**Hand-over note: floor robot for car-body lines**

The customer builds welding and handling lines for car-body plants. He fits our machines into cells that run three shifts. He needs a floor-standing, six-axis robot arm, 2,500 a year. It is a middle-priced product: rivals are quoted beside us, but a stopped line costs him more than a small saving.

**Work**
- Tool and part weigh up to 165 kg together. Their centre of gravity lies up to 200 mm ahead of the tool flange and 150 mm off its axis.
- The wrist centre must reach 2,400 mm from the waist axis. Cells stand all round, so the waist must cover a full turn.
- Speeds: 110°/s on the three large axes, 150°/s on the next two, 220°/s at the flange.
- Repeatability: ±0.3 mm.
- The arm must hold its position when power fails, and the large axes need hard end stops.

**What it meets**
- Tool face to ISO 9409-1-125-6-M10.
- Existing floor plates with eight M20 bolts, at ±180/±298 mm and ±255/±250 mm from the waist axis (across/along).
- His control cabinet stands apart. It has three 480 V servo outputs of 16 A (40 A peak) and three of 6 A (15 A peak).
- The tool needs 6 bar air through an 8 mm hose, and 24 V with three inputs and three outputs.

**Surroundings and transport**
- Weld spatter, dust and coolant mist: IP67 at the wrist, IP54 elsewhere.
- It arrives folded, within 1.9 × 1.3 × 2.0 m and 1,450 kg. Fork blades are 140 × 50 mm, 940 mm between centres.

**Our side**
We are a machine builder with castings, machining and sheet metal. We can't grind gear teeth, and any heat treatment of castings has to be bought from the foundry.

**Design reasoning**

## What 165 kg does to each joint

The shoulder stands 312 mm ahead of the waist. The lower arm is 1,075 mm long and leans 76° forward. The wrist centre lies 1,280 mm ahead of the elbow and 225 mm above it. Reach is 312 + 1,075 × sin 76° + √(1,280² + 225²) = 2,655 mm. At the required 2,400 mm the elbow is still bent, so the tool can still be moved up and down.

- **Shoulder:** with the load at the flange, weight and payload ask about 8,800 N m (an estimate, since the castings aren't weighed). The load's offset adds 165 × 9.81 × 0.226 = 366 N m.
- **Elbow:** the payload gives 165 × 9.81 × 1.74 = 2,820 N m. I estimate another 1,050 N m for forearm and wrist.
- **Roll and bend:** 165 × 9.81 × √(0.415² + 0.15²) = 714 N m. Even 60 kg of wrist within 0.215 m of the axis would add only 127 N m.
- **Flange:** 165 × 9.81 × 0.15 = 243 N m.
- **Floor:** in a hard stop the shoulder's drive and balancer, both chosen below, push on the arm with up to 11,000 + 5,500 N m. With the weight ahead of the waist, about 20,000 N m tips the base. Tipped diagonally, the worst floor bolt sees 20,000,000 × √((255 / 389,700)² + (250 / 605,200)²) = 15.5 kN; an M20 bears 55 kN even in class 4.6.

## Who carries the shoulder

A 16 A output gives a motor of about 30 N m. Through 201:1 at 73 % that is 4,400 N m, half of what the shoulder needs.

| Option | Result at the brief's limits |
|---|---|
| Larger drive alone | About 9,200 N m needs twice the current the cabinet gives |
| Counterweight, 0.6 m behind the axis | 5,500 / (9.81 × 0.6) = 930 kg; breaks the mass limit |
| Gas cylinder | Compact, but its force depends on a gas charge and its seals |
| **Coil springs in a swinging can** | No charge to keep; chosen |

The can swings on trunnions 642 mm behind the shoulder. Its rod pulls on a 200 mm crank of the lower arm. Three nested springs give 65 N/mm together, 15.5 kN with the arm upright and 27.5 kN at 76°. There the lever is 0.2 m, so they carry 5,500 N m. In the worst pose about 3,800 N m is left to the drive, or 4,200 N m with the load's offset.

## Where the other motors sit

A parallel link could keep the elbow motor on the turret. The motor weighs 27.5 kg, so this saves only 27.5 × 9.81 × 1.04 = 280 N m at the shoulder, and the link would limit how far the forearm swings back. The motor therefore sits on the elbow.

Three wrist motors of 9.85 kg each, placed at the wrist, would add 29.5 × 9.81 × 1.28 = 370 N m to an elbow that already bears about 3,900 of 4,400 N m. They sit behind a gearbox at the elbow instead. Three concentric shafts run through the forearm.

## Six drives against their loads

| Axis | Static need, N m | Motor × ratio × efficiency | Reducer, N m | Speed; motor |
|---|---|---|---|---|
| Waist | none; it accelerates | 30 × 188 × 0.78 = 4,400 | 4,900 | 110°/s; 3,450 rpm |
| Shoulder | 4,200 | 30 × 201 × 0.73 = 4,400 | 4,410 | 110°/s; 3,685 rpm |
| Elbow | 3,900 | 4,400 | 4,410 | 110°/s; 3,685 rpm |
| Roll | 714 and the wrist's own weight | 10 × 131.6 × 0.74 = 970 | 1,080 | 150°/s; 3,290 rpm |
| Bend | 714 and the wrist's own weight | 10 × 149 × 0.70 = 1,040 | 980, which limits it | 150°/s; 3,720 rpm |
| Flange | 243 | 10 × 102 × 0.70 = 710 | 600, which limits it | 220°/s; 3,730 rpm |

The motors may run at 4,000 rpm. All reducers are bought cycloidal units with their own main bearings. In the roll joint nine M10 bolts hold 3,060 N m by friction, against a peak of 2,400 N m.

Our gears stay as hobbed, so the waist pair has 0.3 mm of backlash. Behind it the reducer divides by 51: 0.3 / 144 / 51 × 2,655 = 0.11 mm at full reach, or ±0.05 mm. Hobbed teeth are therefore good enough ahead of a reducer.

## A full turn for the cables and for the stop

The waist reducer is hollow, and its motor stands beside the axis. A pipe of 86 mm bore leads the harness up the middle. Only the straight stretch between two clamps on the axis twists. It is about 490 mm long, so half a turn gives 180 / 0.49 = 367° per metre. The tool cable bears 370°.

A fixed stop would take its own width out of the turn. The waist's dog hangs on a pin and swings aside, so ±180° remains. Rubber buffers end the shoulder and elbow 1° beyond their working ranges.

From the turret the harness loops to the lower arm's outer face and on to the elbow. Air and tool signals end at sockets under the hood.

## Iron below, aluminium ahead

The base, turret, lower arm and elbow housing are hollow iron castings. A closed box with 12 mm walls props the shoulder seat. Forearm and wrist are aluminium, since their weight loads elbow, shoulder and waist.

| Pieces | Material | Process at 2,500 a year | What it asks of the shape |
|---|---|---|---|
| Base | cast iron | sand casting, milling | draft, core openings, 3 mm on machined faces |
| Turret, lower arm, elbow housing, balancer can and nose | ductile iron | sand casting, machining | the same; the motor seats are cored out |
| Forearm, wrist neck and fork | aluminium A356 | sand casting, T6 at the foundry | washers or machined seats under bolt heads |
| Gears | 16MnCr5 | turning, hobbing, hardening | room for the hob; ground bores and seats |
| Drive tubes, inner shaft, pins | 42CrMo4 | turning; most are ground at their fits | shoulders and circlip grooves |
| Piston, rod eye, tool flange | C45 | turning or milling | plain stock sizes |
| Hood, connector box, sheet covers | DC01 or S235 | laser, press brake | inside bend of one thickness |
| Cable saddles | DC01 | progressive die | one saddle for all nine clamps |
| Springs | spring steel | coiling | closed ends |

Motors, reducers, mitre gears, bearings, seals and connectors are bought.

## Building it, and opening it again

1. The base stands on trestles, because the waist is bolted from below. The turret comes down with its reducer, and the harness is drawn up through the pipe.
2. The shoulder drive and lower arm follow.
3. The balancer is closed in a press and pinned between the turret's walls. A jack through the can's rear opening helps the crank pin in.
4. Elbow, forearm and wrist are built on the bench and bolted on in turn.

In service, a hand hole in the base reaches the waist's bolts. The rod's guide comes out at the front while the springs stay shut in. Eleven nipples take the grease.

## Check against the brief

| Target | Verdict |
|---|---|
| 165 kg with its offset | To be tested: every drive's rating covers it, but the shoulder's 4,200 of 4,400 N m rests on estimated casting weights |
| Reach 2,400 mm | Met: 2,655 mm |
| Full turn | ±180° is free of stops; the tool cable's life at that twist is to be tested |
| 110 / 150 / 220°/s | Met: even with the wrist's axes moving together, the motors stay under 3,800 of 4,000 rpm |
| ±0.3 mm | To be tested; the waist gears take ±0.05 mm |
| Holds without power | To be tested; every motor has a spring-applied brake, but its torque isn't specified yet: the shoulder's must hold 4,200 / 201 = 21 N m |
| Hard stops | Fitted on all three large axes, but the waist's is too weak at full speed (see below); what the other two axes' buffers must absorb has to be worked out, then tested |
| Tool face, floor bolts | Met: six M10 on 125 mm round an 80 mm bore; eight 24 mm holes at ±180/±298 and ±255/±250 mm |
| 480 V outputs | Met: 16 A (39 A peak) and 6 A (15 A peak) |
| Air, 24 V, three inputs and outputs | Met as far as the sockets at the elbow; no lines run on to the tool yet, and the customer has still to be asked whether he fits them |
| IP67 / IP54 | To be tested; first the connector box and hatch need gaskets, the base's open bolt way and cheek holes plugs, the cable pipe's bore a seal round the harness, and the harness a sleeve rated for weld spatter |
| Folded 1.9 × 1.3 × 2.0 m | Met: about 1.60 × 1.12 × 1.73 m |
| 1,450 kg | To be weighed: 1,200 kg specified; castings may bring about 1,300 kg |
| Fork blades | Met: pockets 164 × 84 mm inside, at 940 mm |
| 2,500 a year at a middle price | Not costed |
| Three shifts | Not shown: the lives of reducers, main bearings and balancer springs (up to 720 MPa) are to be calculated |

Trade-offs that stay open:

- **Shoulder:** its drive has about 5 % in hand at standstill, on estimated weights. These must be worked out before release; above 4,400 N m, the arm must get lighter or the springs stronger.
- **Tool cable:** it twists almost to its limit, so it needs a life test.
- **Waist stop:** it holds the drive's peak torque (33 kN, about 270 of 345 MPa). At full speed the load alone brings 165 × (3.07 × 1.92)² / 2 = 2,870 J, and the 34 × 25 mm post takes only about 2,500 J per radian of bending. It would bend over, so it needs a thicker post and a buffer.
- **Stiffness:** I estimate 0.8 mm of sway at the tool at the waist's rated torque, and 0.4 mm per kN sideways from the elbow housing. Both are to be measured.

design.py (build123d, millimetres) builds the pieces and their assembly, and ends with product, the parts list, where each made piece names the folder of its shop programs. Its other words: bodies: what moves as one, the first standing still; joins: how the copies of a body hold; joints: a tree, each at 0 in the pose drawn; after: joints that move first; stops: copies that meet at the end of a range; loops: pins that close a linkage; couples: gears, screws, belts and cables; followers: pushed along until they touch; springs: their two ends; cables: drawn only; order: each copy with the way it comes from, and how far; show: about six seconds of the product at work; stands: false if it is held, hung or bolted down; mounted: what a wall, door or bench holds; pushed: stays until it is moved on; yearly: how many are made in a year; spec: the ratings, loads, sizes and flows of such a product; drives: what moves each axis; tools: tool points with their payload; harnesses: wires and cables with their ends, holds and runs, cut to length. Part 1 of 5:

FILE: design.py
"""Six-axis floor robot for 165 kg with a spring balancer, folded for transport. +Y is its front, +X its right."""

import math
from collections import namedtuple
from functools import cache

from build123d import *


X, Y, Z = Vector(1, 0, 0), Vector(0, 1, 0), Vector(0, 0, 1)

# ---- Axes
SHOULDER_Y, SHOULDER_Z = 312, 670
ARM_LENGTH = 1075
FOREARM_Z, FOREARM_LENGTH = 225, 1280
FLANGE_Y = 215
LEAN, DROOP, BEND = 50, 19, 72
STOCK = 3  # left on castings for machining
SHEET = 2
EDGE_BREAK = 0.3  # of the cut edges that a hand or a cable meets
TIGHT, SNUG = 0.015, 0.005  # on the radius: a press fit, and a bearing's seat
PLAY = 0.1  # of a milled pilot round a bought unit's spigot, on the diameter
CLOSE = 0.02  # the same for an H7 pilot that centres gears: with two of them, a sun gear stands 0.02 off at most
LEAD_IN, SPOT = 1.5, 2  # the 30 degree mouth of a seat that an O-ring enters, and the depth of a bolt's seat in cast skin

# ---- Fasteners
# Class 12.9, on machined seats. Those that bear on aluminium, or go less than 2.5 diameters into it, get two thirds of the full torque.
PITCH = {3: 0.5, 4: 0.7, 5: 0.8, 6: 1, 8: 1.25, 10: 1.5, 12: 1.75, 16: 2, 20: 1.5, 30: 2}
CLEAR = {4: 4.5, 5: 5.5, 6: 6.6, 8: 9, 10: 11, 12: 13.5, 16: 17.5, 20: 24}
HEAD = {4: 7, 5: 8.5, 6: 10, 8: 13, 10: 16, 12: 18, 16: 24}  # ISO 4762
CLINCH_HOLE = 8.7
SERRATED = 0.7  # the washers that bite through the paint, to earth the connector box and the base
EARTH_NUT, EARTH_LUG = 5.2, 0.8  # the lug lies between two nuts, under a third such washer
KEY = {5: (5, 3), 6: (6, 3.5), 8: (7, 4), 10: (8, 5)}  # DIN 6885, width: height, depth in the shaft
CIRCLIPS = {  # DIN 471 by its shaft, DIN 472 by its bore as a negative number: the groove's diameter and width, the ring's thickness and breadth, the lugs' height
    12: (11.5, 1.1, 1, 1.8, 3.3), 15: (14.3, 1.1, 1, 2.2, 3.6), 40: (37.5, 1.85, 1.75, 4.4, 6), 60: (57, 2.15, 2, 5.8, 7.4),
    -28: (29.4, 1.3, 1.2, 2.9, 4.8), -32: (33.7, 1.3, 1.2, 3.2, 5.4), -42: (44.5, 1.85, 1.75, 4.1, 5.9), -55: (58, 2.15, 2, 5, 6.8), -68: (71, 2.65, 2.5, 6.1, 7.8),
}
MAIN_DOWEL, WRIST_DOWEL = (10, 24), (6, 16)
DOWEL_PLAY, DOWEL_FLOAT = 0.03, 0.5  # in a reducer: on the diameter, and each way along its slot
END_WASHER, SHIM = 5, 0.5  # a shim is picked for each mitre gear to set its mesh

# ---- Servomotors: the flange face on z = 0, the shaft toward +z
Motor = namedtuple("Motor", "flange plate body length cap_d cap pilot circle bolt shaft reach key journal")
MAIN = Motor(174, 18, 168, 240, 104, 55, 114.3, 200, 12, 35, 79, 10, 40)
SMALL = Motor(130, 12, 124, 165, 84, 40, 110, 145, 8, 24, 50, 8, 30)
MOTOR_NOSE, MOTOR_SEAL_D, MOTOR_SEAL_L = 6, {MAIN: 55, SMALL: 45}, 7  # each shaft stands in a grease room, and has a lip seal in the motor's nose

# ---- Cycloidal reducers: the back of the case flange on z = 0, the carrier's face toward +z
Reducer = namedtuple("Reducer", "flange_r flange body_r pilot_r back out hub_r race_r bore_r crank_r sun_r bolt_r bolts bolt tapped cluster through seal_r dowel dowel_at")
FAN = (-32.5, -19.5, -6.5, 6.5, 19.5, 32.5)
WAIST_RV = Reducer(277, 48, 238, 238, 15, 105, 198, 222, 66, 140, 86, 260, 24, 12, 0, tuple((16, 172, a) for a in FAN), False, 80, MAIN_DOWEL, (140, 0))
ARM_RV = Reducer(197, 28, 160, 153, 42, 73, 126, 142, 29, 66, 15, 178, 24, 12, 28, (*((12, 112, a) for a in FAN), (16, 89, -10), (16, 89, 10)), False, 76, MAIN_DOWEL, (94, 21))
ROLL_RV = Reducer(115, 48, 106, 94, 10, 75, 80, 90, 33, 55, 31, 104, 12, 8, 20, tuple((10, 68, a) for a in (-17, 0, 17)), True, 76.5, WRIST_DOWEL, (66, 31))
# At full torque and a friction of 0.10, the roll carrier's bolts hold 3060 N m and the bend carrier's 3370, against a peak of 2400.
BEND_RV = Reducer(95, 16, 78, 77, 8, 52, 64, 73, 19, 40, 17, 86.5, 12, 8, 0, tuple((12, 52, a) for a in (-22, 0, 22)), True, 61.5, WRIST_DOWEL, (56, 34))
FLANGE_RV = BEND_RV._replace(bolts=8, cluster=((10, 54, -15), (10, 54, 15)), through=False, seal_r=30, dowel_at=(46, 0))
RV_PINS, RV_LIP, RV_PILOT = 40, 7, 4
POSTS, CRANKS = (0, 120, 240), (60, 180, 300)

# ---- Base
FOOT_W, FOOT_L, FOOT_H = 590, 690, 32
DRUM_R, DRUM_H, BASE_WALL = 293, 240, 15
CHEEK_X, CHEEK_Y, CHEEK_H = 302, (-215, 170), 182
DECK_UNDER, CARRIER_Z = 178, 205
BOX_X, BOX_Y, BOX_Z = 255, (-440, -352), (8, 210)
FRAME_Y, FRAME_X, FRAME_TOP = (-412, -345), BOX_X - SHEET - 0.4, BOX_Z[1] - SHEET  # the frame is milled where the box slides over it
POCKET_X, POCKET_Y, POCKET_Z = 470, 310, 80
POCKET_W, POCKET_H, POCKET_L, POCKET_WALL, POCKET_R = 180, 100, 130, 8, 16
OUTRIGGER_L, OUTRIGGER_W, OUTRIGGER_H, OUTRIGGER_Z = 170, 60, 60, 52
OUTRIGGER_X = POCKET_X - POCKET_W / 2 - OUTRIGGER_L
OUTRIGGER_BOLTS, OUTRIGGER_EYE = (20, 58), 130
PIPE_D, PIPE_BORE, PIPE_Z = 100, 86, (180, 414)
POWER_PLUG, SIGNAL_PLUG = (-180, 112, 130), (-108, 90, 83)  # x, z, screw pitch of heavy-duty sizes 24B and 10B
BATTERY_AT, CELL_PITCH, CAP_THREAD, CELL_D, CELL_L = (160, 116), 48, 35, 34.2, 61.5  # IEC LR20
FUSE_AT = (-46, 18, -50)  # on the battery case
BLANK_AT, AIR_AT, EARTH_AT = (5, 105), (88, 80), (88, 150)
BRIDGE_W, BRIDGE_H, BRIDGE_Y = 200, 100, -398
SHELF_Z = 135
HATCH_Y, HATCH_Z, HATCH_W, HATCH_H = 337, 108, 160, 96  # the hand hole to the waist's bolts
RATING_AT = (55, 91)  # y, z on the left cheek
WAIST_MARK = 198  # the angle of the waist's zero marks
GAUGE_R, GAUGE_ANGLE, GAUGE_Z = 294, 194, 222  # a boss for the mastering gauge
CHEEK_HOLES = [(136, 155), (136, 88)]  # y, z on the left cheek
DRAIN_ANGLE, DRAIN_R, DRAIN_Z, DRAIN_D, DRAIN_RIB = 45, (59, 292), 182, 20, 18  # the waist's grease leaves from under the reducer, through a rib of the deck
HANGER_T, HANGER_X, HANGER_FOOT = 4, (58, 86), 14
TWIST_Z = (90, 616)  # the two clamps on the waist's axis

# ---- Turret
WAIST_Z = CARRIER_Z + WAIST_RV.out
RING_R, RING_TOP = 287, 338
DECK_Z = (378, 408)
WAIST_ROOF = 385  # of the gears' room under the deck
DECK = [(-365, -252, 0), (50, -252, 60), (262, -165, 30), (262, 150, 20), (212, 175, 30), (149, 395, 15), (-235, 395, 40), (-235, 230, 60), (-365, 122, 0)]
OUTER_WALL_X, INNER_WALL_X = (-372, -333), (13, 52)
TRUNNION_Y, CAN_X = -330, -160
OUTER_WALL = [(-246, 388, 10), (115, 388, 10), (75, 505, 50), (20, 525, 60), (TRUNNION_Y, SHOULDER_Z, 56), (-316, 395, -60)]  # y, z, radius
INNER_WALL = [(-240, 400, 10), (375, 400, 10), (SHOULDER_Y, SHOULDER_Z, 212), (140, 825, 45), (-60, 982, -200), (-190, 672, 100), (TRUNNION_Y, SHOULDER_Z, 56), (-310, 410, -60)]
SHOULDER_X, CUP_R, CUP_DEPTH, CUP_FLANGE = 3, 166, 65, 20
CUP_FLOOR = 17  # its cored face lies 6 behind the reducer
CUP_RING, CUP_GRIP = INNER_WALL_X[1] - SHOULDER_X, 43  # where a cup's flange is a solid ring: its thickness, and the grip of the case bolts
# At the waist's rated torque the turret lets the tool sway by 0.8 mm, and its iron bears about 30 MPa.
UPRIGHT_WALL, COWL_R = 12, (190, 202)  # a closed box under the shoulder, and a cowl round its motor
UPRIGHT_OUTLINE = [(132, 380, 20), (334, 380, 20), (SHOULDER_Y, SHOULDER_Z, COWL_R[1])]
UPRIGHT_PLAN, UPRIGHT_SLOPE = [(222, 100), (102, 520)], [(222, 470), (62, 790), (62, 880)]  # its right side as x, y and as x, z
NICHE_X, NICHE_Y, NICHE_TOP = (46, 62), (-84, 44), 690  # the trunk rises in it
DECK_RIBS = [(52.5, 312), (67.5, 390), (82.5, 316), (97.5, 316)]  # angle, reach: they prop the deck on the ring, between its bolts
BRANCH_WAY = (74, 450, 36)  # y, z, diameter
WAIST_MODULE, WAIST_TEETH, WAIST_MOTOR_ANGLE, WAIST_MOTOR_Z = 3, (26, 96), -22, 485
PAD_ROOM_R, PAD_ROOM_TOP = 74, WAIST_MOTOR_Z - 15  # the motor's pad is cored out, so that it freezes with the deck
CENTRE_GEAR_Z, CENTRE_GEAR_BOLT_R = 352, 74

# ---- Balancer: the trunnions at the origin, the rod along +y
CAN_R, CAN_WALL, CAN_Y, CAN_BOSS = 147, 10, (-195, 290), 170
CAN_FEET, CAN_FOOT_R, CAN_FOOT_Y = (225, 315), 162, CAN_Y[0] + 62  # the can lies on them in the press
MOUTH_R, NOSE_BOLT_R, NOSE_Y = 127, 137, 364
# The rod runs in two greased bushes 224 apart, at about 1 MPa with the springs' force 10 off centre. Their guide comes out at the front, and the springs stay shut in.
GUIDE_D, GUIDE_FLANGE, GUIDE_SCREW_R, GUIDE_LENGTH = 80, (108, 6), 47, 274
BUSH_D, BUSH_L, WIPER_L = 55, 40, 7
CRANK, CRANK_PIN_D, TRUNNION_D, TRUNNION_SEAT_D, TRUNNION_SEAT = 200, 35, 50, 45, 22
ROD_D, ROD_THREAD, ROD_LENGTH, EYE_NECK, EYE_W, PISTON_T = 45, 30, 507, 68, 56, 22
SPRINGS = {"outer": (244, 22, 7.5, 5), "inner": (190, 18, 9.5, 0), "core": (144, 14, 12.5, -5)}  # outside, wire, active coils, how far its seat on the piston is set back
SPRING_FREE, NOSE_SEAT = 670, 10  # 65 N/mm together: 15.5 kN with the arm upright, 27.5 kN and 650 to 720 MPa at 76 degrees

# ---- Lower arm: the shoulder axis at the origin, the elbow along +z
ARM_OUTLINE = [(0, 0, 174), (0, ARM_LENGTH, 166), (-700, 668, -630), (-590, 420, -520), (-CRANK, 0, 49)]  # y, z, radius
ARM_OUTSIDE = [(-240, -220, 0), (-247, 30, 250), (-355, 410, 250), (-355, 885, 120), (-244, 1100, 380), (-238, 1290, 0)]  # x, z, radius
ARM_INSIDE = [(-195, 1290, 0), (-195, 700, 400), (-77, 200, 200), (-77, -220, 0)]
ARM_WALL, ARM_EDGE, ARM_DRAFT = 10, 8, 1.2
ELBOW_X = -112
ARM_ENDS = [(0, SHOULDER_X - ARM_RV.out, -170, 0, 146), (ARM_LENGTH, ELBOW_X - ARM_RV.out, -219, 30, 141)]  # z, x of the seat and of the bolts' heads, angle of the bolt clusters, dish radius
LAND_X, LAND_Y, LAND_Z = -358, (-28, 122), (288, 886)
ARM_BOSSES = [(148, 420), (148, 672), (132, 890), (-44, 420), (-44, 672), (-64, 890)]
HUB_BOSSES = [(-258, 154, 45), (-246, -10, -160)]
COVER_Z, COVER_SCREWS = (418, 655), [(y, z) for y in (-10, 106) for z in (434, 636)]
CABLE_Y, ARM_CLAMPS = 46, (308, 820)
LUG_X, CRANK_SLOT, CHEEKS, CHEEK_PAD_D = -238, 66, 59, 50  # the slot as cast, and between its milled pads
CORE_HOLES, CORE_HOLE_D = (340, 560), 70

# ---- Elbow housing and forearm: the elbow axis at the origin, the forearm along +y
WRIST_MODULE = 2
WRIST_STAGES = {"roll": (48, 78, 28.5, 264), "bend": (40, 64, -44, 228), "flange": (32, 31, 110, 204)}  # teeth of pinion and wheel, the motor's angle, y of the teeth
FACE_WIDTH = 18
MOTOR_PLATE_Y, GEARBOX_Y, GEARBOX_FRONT, FOREARM_Y = 170, (196, 287), 17, 316
MOTOR_PAD = SMALL.flange + 4
MOTOR_BORE, MOTOR_CORE = SMALL.pilot - 6, 85  # the motors' openings are cored small, so that the webs round them feed the corners of the pads
FOREARM_FLANGE_R, FOREARM_FLANGE, FOREARM_BOLT_R, FOREARM_PILOT_R = 118, 20, 105, 85
ROLL_Y = -240  # from the wrist centre
FOREARM_END = FOREARM_LENGTH + ROLL_Y - ROLL_RV.out
LOW_LUG = (-120, -178)
# The housing lets the tool give by 0.4 mm for each kN sideways; at the rated torque no case bolt takes more than about 6 kN of shear.
YOKE_WALL, YOKE_X, YOKE_ANGLES = 12, (ELBOW_X + 1, ELBOW_X + CUP_RING), (-67.5, 127.5)  # a closed yoke carries the gearbox on a solid half ring
YOKE_OUTLINE = [(0, 0, COWL_R[1]), (262, 108, 34), (272, 188, 24)]  # y, z, radius
YOKE_SLOPE, YOKE_PLAN = [(-70, -175), (125, 100), (125, FOREARM_Z)], [(-70, -90), (-49, 68), (-2, 130)]  # its right side as x, z under the gearbox, and as x, y behind it
HOOD_LEFT, HOOD_RIGHT = [(-118, 354), (-130, 312), (-130, -50)], [(162, 354), (226, 288), (254, 90), (254, -50)]  # x, z from the roof down
HOOD_FRONT, HOOD_PEAK, HOOD_REAR, HOOD_CREASE, HOOD_T = 135, -88, -214, 90, 1.5
HOOD_LUGS, HOOD_REAR_SCREWS = [(-188, 102), (45, 209), (122, 213)], [(-20, -38), (158, -38)]
ELBOW_CLAMP = (-215, 178, 238)
BRACKET_X, BRACKET_SCREWS = -126, [(205, 200), (245, 200)]
ROOF_X, ROOF_Y, ROOF_H, ROOF_SCREWS = (-290, -150), (165, 238), 62, [(-218, 253), (-170, 253)]

# ---- Wrist: its centre at the origin
HEAD_R, HEAD_X = 48, (-62, 64)
SIDE_BEARING_X, INPUT_BEARING_X = -54, 53.5
SIDE_GROOVE = (SIDE_BEARING_X + 12, *CIRCLIPS[-68][:2])  # x, diameter, width
NECK_ROWS = [(-226, 94, 94, 2), (-212, 76, 75, 2), (-190, 62, 57, 2.2), (-160, 54, 47, 2.5), *((y, 52, 46.5, 2.6) for y in range(-130, 0, 25))]  # y, half width, half height, fullness
NECK_FLANGE, NECK_SEAT_R = 24, 94
LEG_X, LEG_R, LEG_FLOOR, LEG_ROOM_R, LEG_COVER = (-117, -65), 52, -88, 37, 8
CROSS_Y, CROSS_TEETH, CROSS_GEAR_X = 100, 25, 94
IDLER_FOOT_D, IDLER_FOOT = 22, 17
LEG_SEAL_R = 39.5
BEND_X = HEAD_X[1] + BEND_RV.out
TOOL_FLANGE = 18
FORK_Y, FORK_BACK = FLANGE_Y - TOOL_FLANGE - FLANGE_RV.out, 112
POCKETS = {"roll": ("6006", 55, 7, 20), "bend": ("6302", 42, 6, 19), "idler": ("6201", 32, 4, 14)}  # in a wheel: the next shaft's bearing or its own, its outside, from the circlip to the shoulder
TUBES = {"roll": (45, 35, 286, 1005), "bend": (30, 20, 249, 1040)}  # seat, bore, from y, to y
TUBE_BODIES = {"roll": (51, 335, 965), "bend": (32, 284, 1010)}  # outside, y of the two shoulders
SEAL_LAND_D, SEAL_LAND = 50, 30
SHAFT_D, SHAFT_Y, STUB_Y = 15, (200, 1078), (13.5, 200)
SHAFT_BODY_D, SHAFT_BODY_Y, STUB_BODY_Y = 17, (247, 1040), (29.5, 172)
STEADY_Y = 660  # a bush that bears only the inner shaft's weight, and lifts its whirling speed to 10000 rpm; it runs at 3850
NEEDLES = (23, 31, 43)  # outside, from, to of the needle bush behind the first small mitre gear
CARTRIDGE_D, CARTRIDGE_Y, SIDE_CARTRIDGE_D, SIDE_SCREW_R = 78, (54, 222), 45, 31.5
SIDE_O_RING_X = 78  # it seals a side cartridge in the gear leg

SHOULDER_LIMITS, ELBOW_LIMITS, OVERRUN = (-60, 76), (-75, 170), 1
LARGE_BUFFER, SMALL_BUFFER = (50, 20, 10, 12), (40, 15, 8, 10)  # across, high, stud, its length
DOG_Y, DOG_Z, DOG_T, DOG_PIN = 330, 358, 25, (20, 70)  # the waist's dog hangs on a pin and swings aside, so that the waist makes a whole turn
DOG_SHOULDER = (48, -24, 10)
DOG_LUG_Z, DOG_LOCK_Y = DOG_Z - 25, DOG_Y - 24  # a set screw in the inner lug's underside locks the pin
DOG_SWING = math.degrees(math.asin((DECK_Z[0] - DOG_Z - DOG_SHOULDER[2]) / math.hypot(*DOG_SHOULDER[:2])) - math.atan2(DOG_SHOULDER[1], DOG_SHOULDER[0]))  # until its shoulder bears under the deck
DOG_OUTLINE = [(0, 0, 18), (-48, -24, 10), (-36, -46.5, -12), (0, -95, 18), (36, -46.5, -12), DOG_SHOULDER]
STOP_T, STOP_FOOT, STOP_BOLTS = 25, 20, (-80, -50, 50, 80)  # the waist's stop holds the drive's peak torque; in a crash it bends, and is then replaced
STOP_OUTLINE = [(-95, 0, 2), (95, 0, 2), (95, STOP_FOOT, 2), (17, STOP_FOOT, 12), (17, 83, 16), (-17, 83, 16), (-17, STOP_FOOT, 12), (-95, STOP_FOOT, 2)]
HORN, HORN_X = [(0, 0, 165), (201, 39, 25)], (-130, -78)  # on the lower arm; leaning back, the crank's inner lug meets the buffer
ELBOW_DOG_X, ELBOW_DOG_R, ELBOW_DOG_ANGLES = (-186, -146), (166, 210, 254), (20, 62)

# ---- Cable clamps
CLAMP, CLAMP_L, CLAMP_PITCH = 50, 30, 90

# ---- Machining features. way points out of the metal, toward the tool.
Holes = namedtuple("Holes", "name spots way d depth kind", defaults=["drill"])  # kind: drill, ream, tap, or spot for a flat floor
Seat = namedtuple("Seat", "name floor way d depth core fit", defaults=[0, False])  # core: the opening that is there before; a fit has a lead-in
Slot = namedtuple("Slot", "name start end way d depth")  # start and end lie on its floor


def polar(r, angle):
    return r * math.cos(math.radians(angle)), r * math.sin(math.radians(angle))


def spaced(count, first=0):
    return [first + 360 * k / count for k in range(count)]


def ring(centre, axis, r, angles):
    """Points round an axis: from +y toward +z about X, from +x toward +z about Y, from +x toward +y about Z."""
    u, v = (Y, Z) if axis == X else (X, Z) if axis == Y else (X, Y)
    return [Vector(centre) + u * polar(r, a)[0] + v * polar(r, a)[1] for a in angles]


def clusters(rv, size, centre, axis, turn=0):
    return [spot for d, r, a in rv.cluster if d == size for spot in ring(centre, axis, r, [turn + post + a for post in POSTS])]


def case_bolts(rv, centre, axis):
    return ring(centre, axis, rv.bolt_r, spaced(rv.bolts, 22.5 * (rv.bolts == 8)))


def motor_bolts(m, centre, axis):
    return ring(centre, axis, m.circle / 2, spaced(4, 45))


def frame(origin, way, x_dir=None):
    return Location(Plane(origin=origin, x_dir=x_dir, z_dir=way))


def toward(axis, angle):
    return ring((0, 0, 0), axis, 1, [angle])[0]


def upward(place):
    return (place * Pos(Z)).position - place.position


def square(centre, half_u, half_v):
    return [(centre[0] + u, centre[1] + v) for u in (-half_u, half_u) for v in (-half_v, half_v)]


def lead_in(seat):
    return seat.fit * (LEAD_IN if seat.d > 100 and seat.depth > RV_PILOT else 0.8)


def seated(holes, d, depth=SPOT):
    """Bolt holes, with the spot faces on which their heads bear."""
    return Holes(f"{holes.name} seats", [spot + holes.way * depth for spot in holes.spots], holes.way, d, depth, "spot"), holes


def dowel_place(rv, part):
    """On the face of a reducer's case or carrier, +z toward the reducer."""
    if part == "carrier":
        return frame((*polar(*rv.dowel_at), rv.out), -Z)
    angle = 0 if rv is FLANGE_RV else 180 + 180 / rv.bolts  # between two bolts; the flange reducer's stands in the fork's solid side, away from the gear leg
    return frame((*polar(rv.bolt_r, angle), rv.flange * (rv is BEND_RV)), -Z if rv is BEND_RV else Z)


def dowel_hole(name, unit, rv, part):
    place, (d, length) = unit * dowel_place(rv, part), rv.dowel
    return Holes(f"{name} dowel", [place.position], upward(place), d, length / 2, "ream")


def zero_mark(name, spot, way):
    """With the axis at zero it stands against its fellow, or the line on the reducer: that finds the motor's turn, and the encoder the rest."""
    return Holes(f"{name} mark", [Vector(spot)], way, 3, 1.5)


def buffer_hole(name, place, buffer):
    return Holes(name, [place.position], upward(place), buffer[2], buffer[3] + 3, "tap")


def shoulder_buffer(hub, lug, lean):
    """On the deck, square to the flank that runs from the lower arm's hub to a lug, as it stands at this forward lean."""
    side, (y, z, r) = math.copysign(1, lean), lug
    out = toward(X, math.degrees(math.atan2(z, y) - side * math.acos((hub[2] - r) / math.hypot(y, z))))
    return Pos(0, SHOULDER_Y, SHOULDER_Z) * Rot(-lean - side * OVERRUN, 0, 0) * frame(Vector(sum(HORN_X) / 2, y, z) + out * (r + LARGE_BUFFER[1]), -out, X)


def clamp_feet(place):
    return [(place * Pos(side * CLAMP_PITCH / 2, 0, 0)).position for side in (-1, 1)]


# ---- Where the links stand
ARM = Pos(0, SHOULDER_Y, SHOULDER_Z) * Rot(LEAN, 0, 0)
FORE = ARM * Pos(0, 0, ARM_LENGTH) * Rot(-LEAN - DROOP, 0, 0)
WRIST = FORE * Pos(0, FOREARM_LENGTH, FOREARM_Z)
FORK = WRIST * Rot(-BEND, 0, 0)
TRUNNION = Vector(CAN_X, TRUNNION_Y, SHOULDER_Z)
CRANK_PIN = (ARM * Pos(CAN_X, -CRANK, 0)).position
PULL = CRANK_PIN - TRUNNION
CAN = Pos(TRUNNION) * Rot(math.degrees(math.atan2(PULL.Z, PULL.Y)), 0, 0)
PISTON_Y = PULL.length - EYE_NECK - ROD_LENGTH
SPRING_SEAT_Y = CAN_Y[1] + NOSE_SEAT
SPRING_FITTED = SPRING_SEAT_Y - PISTON_Y

WAIST_MOTOR = Vector(*polar(WAIST_MODULE * sum(WAIST_TEETH) / 2, WAIST_MOTOR_ANGLE), WAIST_MOTOR_Z)
WRIST_MOTORS = {axis: ring((0, MOTOR_PLATE_Y, FOREARM_Z), Y, WRIST_MODULE * (a + b) / 2, [angle])[0] for axis, (a, b, angle, _) in WRIST_STAGES.items()}
BASE_CLAMP = frame((0, -225, DECK_UNDER), -Z, -X)
HANGER_CLAMP, NICHE_CLAMP = frame((0, -CLAMP / 2, TWIST_Z[0]), Y, -X), frame((NICHE_X[0], sum(NICHE_Y) / 2, TWIST_Z[1]), -X, -Y)
WALL_CLAMP = frame((INNER_WALL_X[0], 142, 476), -X, toward(X, 50))
DECK_CLAMPS = [frame((-190, 325, DECK_Z[1]), Z, Y), frame((238, 80, DECK_Z[1]), Z, Y)]
BRIDGE_FEET = [Vector(side * (BRIDGE_W / 2 + 18), BRIDGE_Y + 10, FRAME_TOP) for side in (-1, 1)]
BOX_SCREWS = {-1: [(-388, 78), (-388, 160)], 1: [(-388, 78), (-400, 160), (-368, 160)]}  # y, z on each side; the upper right ones hold the shelf too
FLOOR_BOLTS = [Vector(sx * x, sy * y, FOOT_H) for x, y in ((180, 298), (255, 250)) for sx in (-1, 1) for sy in (-1, 1)]
HATCH_SCREWS = square((0, HATCH_Z), HATCH_W / 2 + 11, HATCH_H / 2 - 10)
SHOULDER_BUFFERS = [shoulder_buffer(ARM_OUTLINE[0], ARM_OUTLINE[-1], SHOULDER_LIMITS[0]), shoulder_buffer(*HORN, SHOULDER_LIMITS[1])]
ELBOW_DOG = frame(X * sum(ELBOW_DOG_X) / 2, X, Y)
ELBOW_BUFFERS = [frame(toward(Z, angle) * sum(ELBOW_DOG_R[:2]) / 2, toward(Z, angle + 90 * side), Z) for angle, side in zip(ELBOW_DOG_ANGLES, (-1, 1))]

# ---- Where each reducer stands on its links
WAIST_UNIT = frame(Z * WAIST_Z, -Z, Y)
SHOULDER_CASE, ELBOW_CASE = frame((SHOULDER_X, SHOULDER_Y, SHOULDER_Z), -X, Y), frame(X * ELBOW_X, -X, Y)
CARRIERS_ON_ARM = [frame((seat + ARM_RV.out, 0, z), -X, toward(X, turn)) for z, seat, _, turn, _ in ARM_ENDS]
ROLL_SEAT, BEND_SEAT, FLANGE_SEAT = frame(Y * ROLL_Y, -Y, X), frame(X * BEND_X, -X, Y), frame(Y * FORK_Y, Y, X)


def named(*features):
    return {f.name: f for f in features}


def cup_bolts(name, centre, angles, grip, sunk):
    return seated(Holes(name, ring(Vector(centre) + X * grip, X, ARM_RV.bolt_r, angles), X, CLEAR[12], -grip), 20, sunk)


def cup_cuts(x, y, z, angles):
    """The seats of a shoulder or elbow reducer and of its motor. Both pilots are bored from the reducer's side in one set-up."""
    return [
        Seat("reducer face", (x, y, z), -X, 2 * ARM_RV.flange_r + 2, STOCK, 2 * (ARM_RV.pilot_r - STOCK)),
        Seat("reducer pilot", (x + 14, y, z), -X, 2 * ARM_RV.pilot_r + CLOSE, 14, 2 * (ARM_RV.pilot_r - STOCK), True),
        Seat("motor face", (x + CUP_DEPTH, y, z), X, 2 * CUP_R + 2, STOCK, 108),
        Seat("motor pilot", (x + CUP_DEPTH - CUP_FLOOR - 1, y, z), X, MAIN.pilot + CLOSE, CUP_FLOOR + 1, 108, True),
        Holes("motor bolts", motor_bolts(MAIN, (x + CUP_DEPTH, y, z), X), X, 12, -CUP_FLOOR, "tap"),
        *cup_bolts("case bolts", (x, y, z), angles, CUP_GRIP, CUP_RING - CUP_GRIP),
        dowel_hole("case", frame((x, y, z), -X, Y), ARM_RV, "case"),
    ]


# A negative depth is a hole through that much metal.
BASE_CUTS = named(
    Seat("carrier seat", (0, 0, CARRIER_Z), Z, 2 * (WAIST_RV.hub_r + PLAY), RV_PILOT, PIPE_D - 2 * STOCK, True),
    Seat("pipe seat", (0, 0, DECK_UNDER - 1), Z, PIPE_D, CARRIER_Z - DECK_UNDER + 1, PIPE_D - 2 * STOCK, True),
    *seated(Holes("carrier bolts", clusters(WAIST_RV, 16, (0, 0, DECK_UNDER + SPOT), Z, 90), -Z, CLEAR[16], DECK_UNDER + SPOT - CARRIER_Z), 30),
    dowel_hole("carrier", WAIST_UNIT, WAIST_RV, "carrier"),
    zero_mark("waist", (*polar(274, WAIST_MARK), DRUM_H), Z),
    Holes("bolt way", [Vector(0, WAIST_RV.bolt_r, DRUM_H)], Z, 22, DECK_UNDER - 14 - DRUM_H),  # each case bolt comes over it in turn, and down to the hand hole
    *[Slot(f"{name} frame side", *((side * (FRAME_X + 10), y, -1) for y in (FRAME_Y[0] - 12, BOX_Y[1] + 1)), Z, 20, FRAME_TOP + 1) for name, side in (("left", -1), ("right", 1))],
    Holes("hatch screws", [Vector(x, HATCH_Y, z) for x, z in HATCH_SCREWS], Y, 6, -22, "tap"),
    Holes("stop bolts", [Vector(x, -DOG_Y, FRAME_TOP) for x in STOP_BOLTS], Z, 12, -32, "tap"),
    Holes("floor bolts", FLOOR_BOLTS, Z, CLEAR[20], -FOOT_H),
    Holes("outrigger bolts", [Vector(sx * (OUTRIGGER_X + x), sy * POCKET_Y, OUTRIGGER_Z) for sx in (-1, 1) for sy in (-1, 1) for x in OUTRIGGER_BOLTS], Z, 16, 34, "tap"),
    Holes("clamp screws", clamp_feet(BASE_CLAMP), -Z, 6, 12, "tap"),
    Holes("hanger screws", [Vector(side * sum(HANGER_X) / 2, -CLAMP / 2 - 2 * HANGER_T - HANGER_FOOT, DECK_UNDER) for side in (-1, 1)], -Z, 6, 14, "tap"),
    Holes("drain port", ring(Z * CARRIER_Z, Z, DRAIN_R[0], [DRAIN_ANGLE]), Z, 12, CARRIER_Z - DRAIN_Z),
    Holes("drain way", ring(Z * DRAIN_Z, Z, DRAIN_R[1], [DRAIN_ANGLE]), toward(Z, DRAIN_ANGLE), DRAIN_D - PITCH[DRAIN_D], DRAIN_R[1] - DRAIN_R[0] - 2),
    Holes("drain", ring(Z * DRAIN_Z, Z, DRAIN_R[1], [DRAIN_ANGLE]), toward(Z, DRAIN_ANGLE), DRAIN_D, 14, "tap"),
    Holes("gauge hole", ring(Z * GAUGE_Z, Z, GAUGE_R, [GAUGE_ANGLE]), toward(Z, GAUGE_ANGLE), 12, 18, "tap"),
    Holes("cheek holes", [Vector(-CHEEK_X, y, z) for y, z in CHEEK_HOLES], -X, 6, -22, "tap"),
    Holes("bridge screws", BRIDGE_FEET, Z, 8, -BASE_WALL, "tap"),
    *[Holes(name, [Vector(side * FRAME_X, y, z) for y, z in BOX_SCREWS[side]], X * side, 6, -BASE_WALL, "tap") for name, side in (("left box screws", -1), ("right box screws", 1))],
)

TURRET_CUTS = named(
    Seat("waist face", (0, 0, WAIST_Z), -Z, 2 * RING_R + 4, STOCK, 462),
    Seat("waist pilot", (0, 0, WAIST_Z + WAIST_RV.back + 1), -Z, 2 * (WAIST_RV.pilot_r + CLOSE), WAIST_RV.back + 1, 462, True),
    Seat("gear bearing", (0, 0, 396), -Z, 150 - 2 * TIGHT, 11, 108, True),
    Seat("pipe seal", (0, 0, 409), -Z, 130, 13, 108, True),
    Seat("waist motor pilot", WAIST_MOTOR - Z * 9, Z, MAIN.pilot + CLOSE, 9, 108, True),
    *cup_cuts(SHOULDER_X, SHOULDER_Y, SHOULDER_Z, spaced(ARM_RV.bolts)),
    Seat("outer trunnion face", (OUTER_WALL_X[0] + 2, TRUNNION_Y, SHOULDER_Z), -X, 96, 2, TRUNNION_D - 6),
    Seat("outer trunnion", (OUTER_WALL_X[1] + 1, TRUNNION_Y, SHOULDER_Z), -X, TRUNNION_D, 38, TRUNNION_D - 6, True),
    Seat("inner trunnion face", (INNER_WALL_X[1] - 2, TRUNNION_Y, SHOULDER_Z), X, 96, 2, TRUNNION_D - 6),
    Seat("inner trunnion", (INNER_WALL_X[0] - 1, TRUNNION_Y, SHOULDER_Z), X, TRUNNION_D, 38, TRUNNION_D - 6, True),
    Holes("outer pin screws", ring((OUTER_WALL_X[0] + 2, TRUNNION_Y, SHOULDER_Z), X, 36, spaced(4, 45)), -X, 6, 14, "tap"),
    Holes("inner pin screws", ring((INNER_WALL_X[1] - 2, TRUNNION_Y, SHOULDER_Z), X, 36, spaced(4, 45)), X, 6, 14, "tap"),
    Holes("waist bolts", case_bolts(WAIST_RV, (0, 0, WAIST_Z), Z), -Z, 12, WAIST_Z - RING_TOP, "tap"),
    Holes("waist motor bolts", motor_bolts(MAIN, WAIST_MOTOR, Z), Z, 12, 22, "tap"),
    Holes("deck clamp screws", [spot for place in DECK_CLAMPS for spot in clamp_feet(place)], Z, 6, 14, "tap"),
    Holes("wall clamp screws", clamp_feet(WALL_CLAMP), -X, 6, 14, "tap"),
    Holes("niche clamp screws", clamp_feet(NICHE_CLAMP), -X, 6, NICHE_X[0] - NICHE_X[1], "tap"),
    Holes("guard screws", [Vector(OUTER_WALL_X[0], 106, z) for z in (440, 494)], -X, 8, 16, "tap"),
    Holes("eye bolt", [Vector(OUTER_WALL_X[0], -25, 492)], -X, 12, 26, "tap"),
    Holes("equipment holes", [Vector(OUTER_WALL_X[0], y, z) for y, z in ((-67, 462), (-140, 530), (-232, 446), (-232, 405), (-10, 402), (-90, 402))], -X, 10, 18, "tap"),
    Holes("deck drains", [Vector(-290, 60, DECK_Z[1]), Vector(-290, -180, DECK_Z[1]), Vector(-155, 375, DECK_Z[1]), Vector(-20, 380, DECK_Z[1])], Z, 9, DECK_Z[0] - DECK_Z[1]),
    Holes("tie holes", [Vector(INNER_WALL_X[1], -150, 756), Vector(INNER_WALL_X[1], 60, 790)], X, 9, INNER_WALL_X[0] - INNER_WALL_X[1]),
    Holes("waist grease", [Vector(125, 50, DECK_Z[1])], Z, 6, -23, "tap"),
    Holes("waist grease outlet", [Vector(248, 0, 360)], X, 10, -18, "tap"),
    dowel_hole("waist", WAIST_UNIT, WAIST_RV, "case"),
    Slot("dog slot", (-45, DOG_Y, DECK_Z[0]), (45, DOG_Y, DECK_Z[0]), -Z, DOG_T + 1, 46),
    Holes("dog pin", [Vector(0, DOG_Y + DOG_PIN[1] / 2, DOG_Z)], Y, *DOG_PIN, "ream"),
    Holes("dog lock screw", [Vector(0, DOG_LOCK_Y, DOG_LUG_Z)], -Z, 8, -16, "tap"),
    *[buffer_hole(f"{side} buffer", place, LARGE_BUFFER) for side, place in zip(("rear", "front"), SHOULDER_BUFFERS)],
    Holes("shoulder grease", ring((SHOULDER_X + CUP_DEPTH, SHOULDER_Y, SHOULDER_Z), X, 125, [0]), X, 6, -CUP_FLOOR, "tap"),
)

ARM_CUTS = named(
    *[cut for end, (z, seat, floor, turn, r) in zip(("shoulder", "elbow"), ARM_ENDS) for cut in (
        Seat(f"{end} seat", (seat, 0, z), X, 2 * ARM_RV.hub_r + PLAY, RV_PILOT, 60, True),
        *seated(Holes(f"{end} bolts", clusters(ARM_RV, 12, (floor, 0, z), X, turn), -X, CLEAR[12], floor - seat), 22),
        *seated(Holes(f"{end} main bolts", clusters(ARM_RV, 16, (floor, 0, z), X, turn), -X, CLEAR[16], floor - seat), 28),
        zero_mark(end, (seat - 1, r + 11, z), Y),
        Holes(f"{end} grease outlet", ring((floor - SPOT, 0, z), X, 86, [turn + 84]), -X, 10, -16 - SPOT, "tap"))],
    *[dowel_hole(end, place, ARM_RV, "carrier") for end, place in zip(("shoulder", "elbow"), CARRIERS_ON_ARM)],
    Holes("hub holes", [Vector(spot) for spot in HUB_BOSSES], -X, 6, 12, "tap"),
    Seat("crank pin face", (LUG_X, -CRANK, 0), -X, 62, 11, CRANK_PIN_D - 6),
    Seat("outer crank lug", (CAN_X - 25, -CRANK, 0), -X, CRANK_PIN_D, CAN_X - 25 - LUG_X, CRANK_PIN_D - 6, True),
    Seat("crank washer face", (-80, -CRANK, 0), X, 52, STOCK, CRANK_PIN_D - 6),
    Seat("inner crank lug", (CAN_X + 25, -CRANK, 0), X, CRANK_PIN_D, -80 - CAN_X - 25, CRANK_PIN_D - 6, True),
    *[Seat(f"{name} cheek", (CAN_X + side * CHEEKS / 2, -CRANK, 0), X * -side, CHEEK_PAD_D + 6, STOCK) for name, side in (("outer", -1), ("inner", 1))],
    Holes("equipment holes", [Vector(LAND_X - 3, y, z) for y, z in ARM_BOSSES], -X, 10, 16, "tap"),
    Holes("cover screws", [Vector(LAND_X, y, z) for y, z in COVER_SCREWS], -X, 6, 13, "tap"),
    Holes("clamp screws", [Vector(LAND_X, CABLE_Y + side * CLAMP_PITCH / 2, z) for z in ARM_CLAMPS for side in (-1, 1)], -X, 6, 13, "tap"),
    Holes("plate screws", [Vector(LAND_X, 100, 390), *[Vector(LAND_X, -8, z) for z in (380, 745, 775, 862)]], -X, 6, 13, "tap"),
)

CAN_CUTS = named(
    Seat("mouth face", (0, CAN_Y[1], 0), Y, 2 * CAN_R + 4, STOCK + 1, 2 * (MOUTH_R - STOCK)),
    Seat("mouth", (0, CAN_Y[1] - 8, 0), Y, 2 * MOUTH_R, 8, 2 * (MOUTH_R - STOCK), True),
    *[cut for name, side in (("left", -1), ("right", 1)) for cut in (
        Seat(f"{name} boss", X * side * CAN_BOSS, X * side, 116, STOCK, 56),
        Seat(f"{name} bearing", X * side * (CAN_BOSS - 23), X * side, 68 - 4 * SNUG, 23, 0, True),
        Seat(f"{name} relief", X * side * (CAN_BOSS - 23.5), X * side, 60, 0.5),  # end play, and the spent grease's way to the vent
        Holes(f"{name} vent", [X * side * (CAN_BOSS - 23.5)], X * side, 5, -CAN_WALL))],
    Holes("nose bolts", ring((0, CAN_Y[1], 0), Y, NOSE_BOLT_R, spaced(8, 22.5)), Y, 10, 22, "tap"),
    Holes("lid screws", ring((0, CAN_Y[0], 0), Y, 62, (0, 180)), -Y, 6, -22, "tap"),
    Holes("plug", ring((0, CAN_Y[0] + 10, 0), Y, 116, [100]), -Y, 12, 16, "tap"),
)

NOSE_H = NOSE_Y - CAN_Y[1]
GUIDE_Z = (NOSE_H - GUIDE_LENGTH, NOSE_H - GUIDE_FLANGE[1])  # its rear end, and the underside of its flange
BUSH_Z = (GUIDE_Z[0], NOSE_H - WIPER_L - 3 - BUSH_L)
GUIDE_CUTS = named(
    Holes("screws", ring(Z * NOSE_H, Z, GUIDE_SCREW_R, spaced(4, 45)), Z, CLEAR[6], -GUIDE_FLANGE[1]),
    Holes("grease way", [Vector(-34, 0, NOSE_H)], Z, 5, NOSE_H - BUSH_Z[1] + 9),
    Holes("grease", [Vector(-34, 0, NOSE_H)], Z, 6, 7, "tap"),
    Holes("cross way", [Vector(-GUIDE_D / 2, 0, BUSH_Z[1] - 7)], -X, 4, -17),  # the nose's bore shuts it
    Holes("vent", [Vector(0, -GUIDE_D / 2, BUSH_Z[0] + BUSH_L + 8)], -Y, 3, -17),
)
NOSE_CUTS = named(
    Holes("guide screws", ring(Z * GUIDE_Z[1], Z, GUIDE_SCREW_R, spaced(4, 45)), Z, 6, 13, "tap"),
    Holes("bolt seats", ring((0, 0, 60), Z, NOSE_BOLT_R, spaced(8, 22.5)), Z, 22, 44, "spot"),
    Holes("bolts", ring((0, 0, 16), Z, NOSE_BOLT_R, spaced(8, 22.5)), Z, CLEAR[10], -16),
)

ELBOW_BOLTS = spaced(ARM_RV.bolts, YOKE_ANGLES[0] + 180 / ARM_RV.bolts)
ELBOW_CUTS = named(
    *cup_cuts(ELBOW_X, 0, 0, [a for a in ELBOW_BOLTS if a < YOKE_ANGLES[1]]),
    *cup_bolts("rim bolts", X * ELBOW_X, [a for a in ELBOW_BOLTS if a > YOKE_ANGLES[1]], CUP_FLANGE - SPOT, SPOT),
    Seat("forearm face", (0, FOREARM_Y, FOREARM_Z), Y, 2 * FOREARM_FLANGE_R + 4, STOCK + 1, 2 * (FOREARM_PILOT_R - STOCK)),
    Seat("forearm pilot", (0, GEARBOX_Y[1] - 1, FOREARM_Z), Y, 2 * FOREARM_PILOT_R, FOREARM_Y - GEARBOX_Y[1] + 1, 2 * (FOREARM_PILOT_R - STOCK), True),
    *[Seat(f"{axis} motor opening", spot + Y * (GEARBOX_Y[0] + 1 - MOTOR_PLATE_Y), -Y, MOTOR_BORE, GEARBOX_Y[0] + 1 - MOTOR_PLATE_Y, MOTOR_CORE) for axis, spot in WRIST_MOTORS.items()],
    *[Seat(f"{axis} motor pilot", spot + Y * 9, -Y, SMALL.pilot + CLOSE, 9, MOTOR_BORE, True) for axis, spot in WRIST_MOTORS.items()],
    Holes("wrist motor bolts", [bolt for spot in WRIST_MOTORS.values() for bolt in motor_bolts(SMALL, spot, Y)], -Y, 8, 16, "tap"),
    Holes("forearm bolts", ring((0, FOREARM_Y, FOREARM_Z), Y, FOREARM_BOLT_R, spaced(12, 15)), Y, 10, 20.5, "tap"),
    Holes("forearm dowel", [Vector(FOREARM_BOLT_R, FOREARM_Y, FOREARM_Z)], Y, MAIN_DOWEL[0], MAIN_DOWEL[1] / 2, "ream"),
    Holes("dog bolts", ring(X * ELBOW_DOG_X[1], X, 230, (26, 35, 44)), -X, 16, 31, "tap"),
    Holes("lug hole", [Vector(ELBOW_X - 24, *LOW_LUG)], -X, 6, 12, "tap"),
    Holes("hood screws", [Vector(HOOD_LEFT[1][0], y, z) for y, z in HOOD_LUGS], -X, 6, 14, "tap"),
    Holes("bracket screws", [Vector(BRACKET_X, y, z) for y, z in BRACKET_SCREWS], -X, 8, 18, "tap"),
    Holes("stay screws", [Vector(ELBOW_X + CUP_DEPTH, -135, z) for z in (-20, 40)], X, 8, -CUP_FLOOR, "tap"),
    Holes("elbow grease", ring((ELBOW_X + CUP_DEPTH, 0, 0), X, 125, [-90]), X, 6, -CUP_FLOOR, "tap"),
    Holes("gearbox grease", ring((0, GEARBOX_Y[1] + GEARBOX_FRONT, FOREARM_Z), Y, 140, [28.5, -44]), Y, 6, -GEARBOX_FRONT, "tap"),
)

ROLL_INLET = ring(Y * (FOREARM_END - 8), Y, 98, CRANKS[:1])  # between the tube's seal and the reducer; the outlet is behind the reducer, in the neck
FOREARM_CUTS = named(
    Holes("flange bolts", ring((0, FOREARM_Y + FOREARM_FLANGE, 0), Y, FOREARM_BOLT_R, spaced(12, 15)), Y, CLEAR[10], -FOREARM_FLANGE),
    Holes("flange dowel", [Vector(FOREARM_BOLT_R, FOREARM_Y, 0)], -Y, MAIN_DOWEL[0] + PLAY, MAIN_DOWEL[1] / 2 + 1, "ream"),  # wider than the spigot's fit, so that the two never bind
    Holes("carrier bolts", clusters(ROLL_RV, 10, (0, FOREARM_END, 0), Y), Y, 10, 28, "tap"),
    Holes("grease way", ROLL_INLET, toward(Y, CRANKS[0]), 5, -49),
    Holes("grease", ROLL_INLET, toward(Y, CRANKS[0]), 6, 10, "tap"),
    Holes("retainer screws", ring((0, FOREARM_Y - 6, 0), Y, 56, spaced(6)), -Y, 5, 14, "tap"),
    dowel_hole("carrier", Pos(Y * FOREARM_LENGTH) * ROLL_SEAT, ROLL_RV, "carrier"),
    zero_mark("roll", (98, FOREARM_END, 0), X),
)

NECK_OUTLET = ring((0, ROLL_Y + 17.5, 0), Y, ROLL_RV.flange_r - 1, [84])
NECK_CUTS = named(
    Seat("roll face", (0, ROLL_Y, 0), -Y, 2 * ROLL_RV.flange_r + 4, STOCK + 1, 104),
    Seat("roll pilot", (0, ROLL_Y + ROLL_RV.back + 1, 0), -Y, 2 * ROLL_RV.pilot_r + PLAY, ROLL_RV.back + 1, 104, True),
    Seat("cartridge face", (0, 8 - CARTRIDGE_Y[1], 0), -Y, 110, 15, CARTRIDGE_D - 6),
    Seat("cartridge bore", (0, -169, 0), -Y, CARTRIDGE_D, 45, CARTRIDGE_D - 6, True),
    Seat("carrier seat", (HEAD_X[1], 0, 0), X, 2 * BEND_RV.hub_r + PLAY, RV_PILOT, 70, True),
    Seat("gear way", (42, 0, 0), X, 75, HEAD_X[1] - 42, 70),
    Seat("input bearing", (INPUT_BEARING_X, 0, 0), X, 80 - 2 * TIGHT, HEAD_X[1] - INPUT_BEARING_X, 75, True),
    Seat("side seal", (SIDE_BEARING_X + 22, 0, 0), -X, 62, SIDE_BEARING_X + 22 - HEAD_X[0], 56, True),
    Seat("side bearing", (SIDE_BEARING_X, 0, 0), X, 68 - 2 * TIGHT, 23, 62),
    dowel_hole("case", ROLL_SEAT, ROLL_RV, "case"),
    dowel_hole("carrier", BEND_SEAT, BEND_RV, "carrier"),
    zero_mark("bend", (HEAD_X[0] + 8, 0, HEAD_R), Z),
    Holes("case bolts", case_bolts(ROLL_RV, (0, ROLL_Y, 0), Y), -Y, CLEAR[8], -NECK_FLANGE),
    Holes("cartridge screws", ring((0, 8 - CARTRIDGE_Y[1], 0), Y, 47, spaced(4, 45)), -Y, 5, 10, "tap"),
    Holes("carrier bolts", clusters(BEND_RV, 12, (HEAD_X[1], 0, 0), X), X, 12, 35.5, "tap"),
    Holes("bend grease outlet", [Z * HEAD_R], Z, 6, -8, "tap"),
    Holes("grease way", NECK_OUTLET, Z, 5, -61),
    Holes("grease outlet", NECK_OUTLET, Z, 6, 10, "tap"),
)

LEG_SCREWS = [*ring((LEG_X[0], 0, 0), X, 44.5, (90, 145, 215, 270)), *ring((LEG_X[0], CROSS_Y / 2, 0), X, 44.5, (90, 270)), *ring((LEG_X[0], CROSS_Y, 0), X, 44.5, (-45, 45))]

FORK_CUTS = named(
    Seat("flange face", (0, FORK_Y, 0), Y, 2 * FLANGE_RV.flange_r + 6, 8, 38),
    Seat("flange pilot", (0, FORK_Y - FLANGE_RV.back - 1, 0), Y, 2 * FLANGE_RV.pilot_r + PLAY, FLANGE_RV.back + 1, 38, True),
    Seat("gear way", (0, CROSS_Y + 8, 0), Y, 44, FORK_Y - FLANGE_RV.back - CROSS_Y - 9, 38),
    Seat("input bearing", (0, FORK_Y - FLANGE_RV.back - 8, 0), Y, 47 - 4 * SNUG, 7, 44, True),
    Seat("bend face", (BEND_X - BEND_RV.flange, 0, 0), X, 200, STOCK + 1, 2 * (BEND_RV.body_r - STOCK)),
    Seat("bend pilot", (71, 0, 0), X, 2 * BEND_RV.body_r + PLAY, 29, 2 * (BEND_RV.body_r - STOCK), True),
    Slot("cover face", (LEG_X[0], 0, 0), (LEG_X[0], CROSS_Y, 0), -X, 2 * LEG_R + 4, STOCK),
    Slot("gear room", (LEG_FLOOR, 0, 0), (LEG_FLOOR, CROSS_Y, 0), -X, 2 * LEG_ROOM_R, LEG_FLOOR - LEG_X[0]),
    Seat("upper cartridge", (LEG_X[1] + 1, 0, 0), -X, SIDE_CARTRIDGE_D, 24, 39, True),
    Seat("lower cartridge", (-44, CROSS_Y, 0), -X, SIDE_CARTRIDGE_D, -44 - LEG_FLOOR, 39, True),
    Seat("idler pin", (LEG_FLOOR + IDLER_FOOT + 1, CROSS_Y / 2, 0), -X, IDLER_FOOT_D, IDLER_FOOT + 1, 0, True),
    Holes("cartridge screws", [spot for y in (0, CROSS_Y) for spot in ring((LEG_FLOOR, y, 0), X, SIDE_SCREW_R, spaced(4, 45))], -X, 4, 9, "tap"),
    Holes("cover screws", LEG_SCREWS, -X, 5, 11, "tap"),
    Holes("bend bolts", case_bolts(BEND_RV, (BEND_X - BEND_RV.flange, 0, 0), X), X, 8, 18, "tap"),
    Holes("flange bolts", case_bolts(FLANGE_RV, (0, FORK_Y, 0), Y), Y, 8, 21, "tap"),
    Holes("flange grease", [Vector(0, FORK_BACK, 46)], -Y, 6, FORK_BACK - FORK_Y + FLANGE_RV.back + 1, "tap"),
    Holes("leg grease outlet", [Vector(LEG_FLOOR - 12, CROSS_Y / 4, LEG_R)], Z, 6, LEG_ROOM_R - LEG_R, "tap"),
    dowel_hole("bend", BEND_SEAT, BEND_RV, "case"),
    dowel_hole("flange", FLANGE_SEAT, FLANGE_RV, "case"),
    zero_mark("bend", (LEG_X[1] - 11, 0, LEG_R), Z),
)

TOOL_FLANGE_CUTS = named(  # ISO 9409-1-125-6-M10
    Holes("tool bolts", ring((0, 0, TOOL_FLANGE), Z, 62.5, spaced(6)), Z, 10, -TOOL_FLANGE - RV_PILOT, "tap"),
    dowel_hole("carrier", Pos(Z * -FLANGE_RV.out), FLANGE_RV, "carrier"),
    zero_mark("flange", (80, 0, 0), X),
    Holes("tool pin", ring((0, 0, TOOL_FLANGE), Z, 62.5, [90]), Z, 10, 10, "ream"),
    Holes("grease outlet", [Z * (TOOL_FLANGE - 8)], Z, 6, 8 - TOOL_FLANGE, "tap"),
    Holes("bolt seats", clusters(FLANGE_RV, 10, (0, 0, TOOL_FLANGE), Z), Z, 17, 11, "spot"),
    Holes("bolts", clusters(FLANGE_RV, 10, (0, 0, TOOL_FLANGE - 11), Z), Z, CLEAR[10], 11 - TOOL_FLANGE),
)
LEG_COVER_CUTS = named(
    Holes("screws", [Vector(spot.Y, spot.Z, LEG_COVER) for spot in LEG_SCREWS], Z, CLEAR[5], -LEG_COVER),
    Slot("seam", (CROSS_Y / 2, -36, LEG_COVER - 1), (CROSS_Y / 2, 36, LEG_COVER - 1), Z, 3.5, 1),
)
BEND_CAP_CUTS = named(
    Holes("bolts", case_bolts(BEND_RV, (0, 0, 5), Z), Z, CLEAR[8], -5),
    Holes("grease", [Vector(0, 0, 18)], Z, 6, -8, "tap"),
)
CENTRE_GEAR_CUTS = named(  # the heads lie sunk, 8 clear of the bearing above them
    Holes("bolt seats", ring((0, 0, 20), Z, CENTRE_GEAR_BOLT_R, spaced(6)), Z, 15, 8.5, "spot"),
    Holes("bolts", ring((0, 0, 11.5), Z, CENTRE_GEAR_BOLT_R, spaced(6)), Z, CLEAR[8], -11.5),
)
ROLL_WHEEL_CUTS = named(Holes("screw ways", [Vector(spot.X, spot.Z, FACE_WIDTH) for spot in FOREARM_CUTS["retainer screws"].spots], Z, 11, -FACE_WIDTH))
TRUNNION_LENGTH = CAN_X - CAN_BOSS + TRUNNION_SEAT - OUTER_WALL_X[0] - 2
TRUNNION_GREASE_Z = TRUNNION_SEAT - 11.5 - TRUNNION_LENGTH  # under the grease hole of the needle bearing
TRUNNION_PIN_CUTS = named(
    Holes("screw seats", ring((0, 0, 12), Z, 36, spaced(4, 45)), Z, 11, 6.5, "spot"),
    Holes("screws", ring((0, 0, 5.5), Z, 36, spaced(4, 45)), Z, CLEAR[6], -5.5),
    Holes("grease way", [Vector(0, 0, 12)], Z, 5, 14 - TRUNNION_GREASE_Z),
    Holes("cross way", [Vector(TRUNNION_SEAT_D / 2, 0, TRUNNION_GREASE_Z)], X, 3, TRUNNION_SEAT_D / 2),
    Holes("grease", [Vector(0, 0, 12)], Z, 6, 10, "tap"),
)
CARTRIDGE_CUTS = named(Holes("screws", ring((0, 0, CARTRIDGE_Y[1]), Z, 47, spaced(4, 45)), Z, CLEAR[5], -8))
SIDE_CARTRIDGE_CUTS = named(Holes("screws", ring((0, 0, CROSS_GEAR_X), Z, SIDE_SCREW_R, spaced(4, 45)), Z, CLEAR[4], -6))


# ---- Sketch and feature helpers
def rounded(corners):
    """A face through corners (u, v) or (u, v, radius)."""
    spots, pairs = [Vector(c[0], c[1]) for c in corners], []
    for k, (corner, spot) in enumerate(zip(corners, spots)):
        r = corner[2] if len(corner) > 2 else 0
        a, b = (spots[k - 1] - spot).normalized(), (spots[(k + 1) % len(spots)] - spot).normalized()
        half = math.radians(a.get_angle(b)) / 2
        pairs.append((spot + a * (r / math.tan(half)), spot + (a + b).normalized() * (r / math.sin(half) - r), spot + b * (r / math.tan(half))) if r else (spot,))
    return joined(pairs)


def belt(circles, grow=0):
    """A face whose edge runs anticlockwise round circles (u, v, radius); a negative radius is a hollow."""
    circles = [(Vector(u, v), r + grow) for u, v, r in circles]
    normals = [math.degrees(math.atan2((d - c).Y, (d - c).X) - math.acos((r - s) / (d - c).length)) for (c, r), (d, s) in zip(circles, circles[1:] + circles[:1])]
    arcs = []
    for k, (centre, r) in enumerate(circles):
        sweep = (normals[k] - normals[k - 1]) % 360 - 360 * (r < 0)
        arcs.append(tuple(centre + Vector(polar(r, normals[k - 1] + sweep * part)) for part in (0, 0.5, 1)))
    return joined(arcs)


def joined(arcs):
    """A face of three-point arcs and single points, with straight lines between them."""
    edges = []
    for arc, after in zip(arcs, arcs[1:] + arcs[:1]):
        if len(arc) == 3:
            edges.append(Edge.make_three_point_arc(*arc))
        if (after[0] - arc[-1]).length > 1e-6:
            edges.append(Edge.make_line(arc[-1], after[0]))
    face = Face(Wire(edges))
    return face if face.normal_at().Z > 0 else -face


def oblong(u0, u1, v0, v1, r=0):
    return [(u0, v0, r), (u1, v0, r), (u1, v1, r), (u0, v1, r)]


def disc(r, u=0, v=0):
    return Pos(u, v) * Face(Wire.make_circle(r))


def on(axis, level, face):
    """A sketch laid across an axis: (y, z) across X, (x, z) across Y, (x, y) across Z."""
    return Pos(axis * level) * ((Plane.YZ if axis == X else Plane.XZ if axis == Y else Plane.XY) * face)


def prism(face, axis, start, end, edge=0):
    """The sketch extruded from start to end, with the edge of its end face rounded."""
    solid = Solid.extrude(on(axis, start, face), axis * (end - start))
    return softened(solid, axis * (end - start), edge)


def drafted(foot, top, axis, start, end, edge=0):
    solid = Solid.make_loft([on(axis, start, foot).outer_wire(), on(axis, end, top).outer_wire()], ruled=True)
    return softened(solid, axis * (end - start), edge)


def mound(u0, u1, v0, v1, r, axis, start, end, edge=0, draft=1.5):
    """A drafted block with round corners."""
    lean = abs(end - start) * math.tan(math.radians(draft))
    return drafted(rounded(oblong(u0, u1, v0, v1, r)), rounded(oblong(u0 + lean, u1 - lean, v0 + lean, v1 - lean, r - lean)), axis, start, end, edge)


def softened(solid, way, r):
    return solid.fillet(r, solid.faces().sort_by(Axis((0, 0, 0), way))[-1].outer_wire().edges()) if r else solid
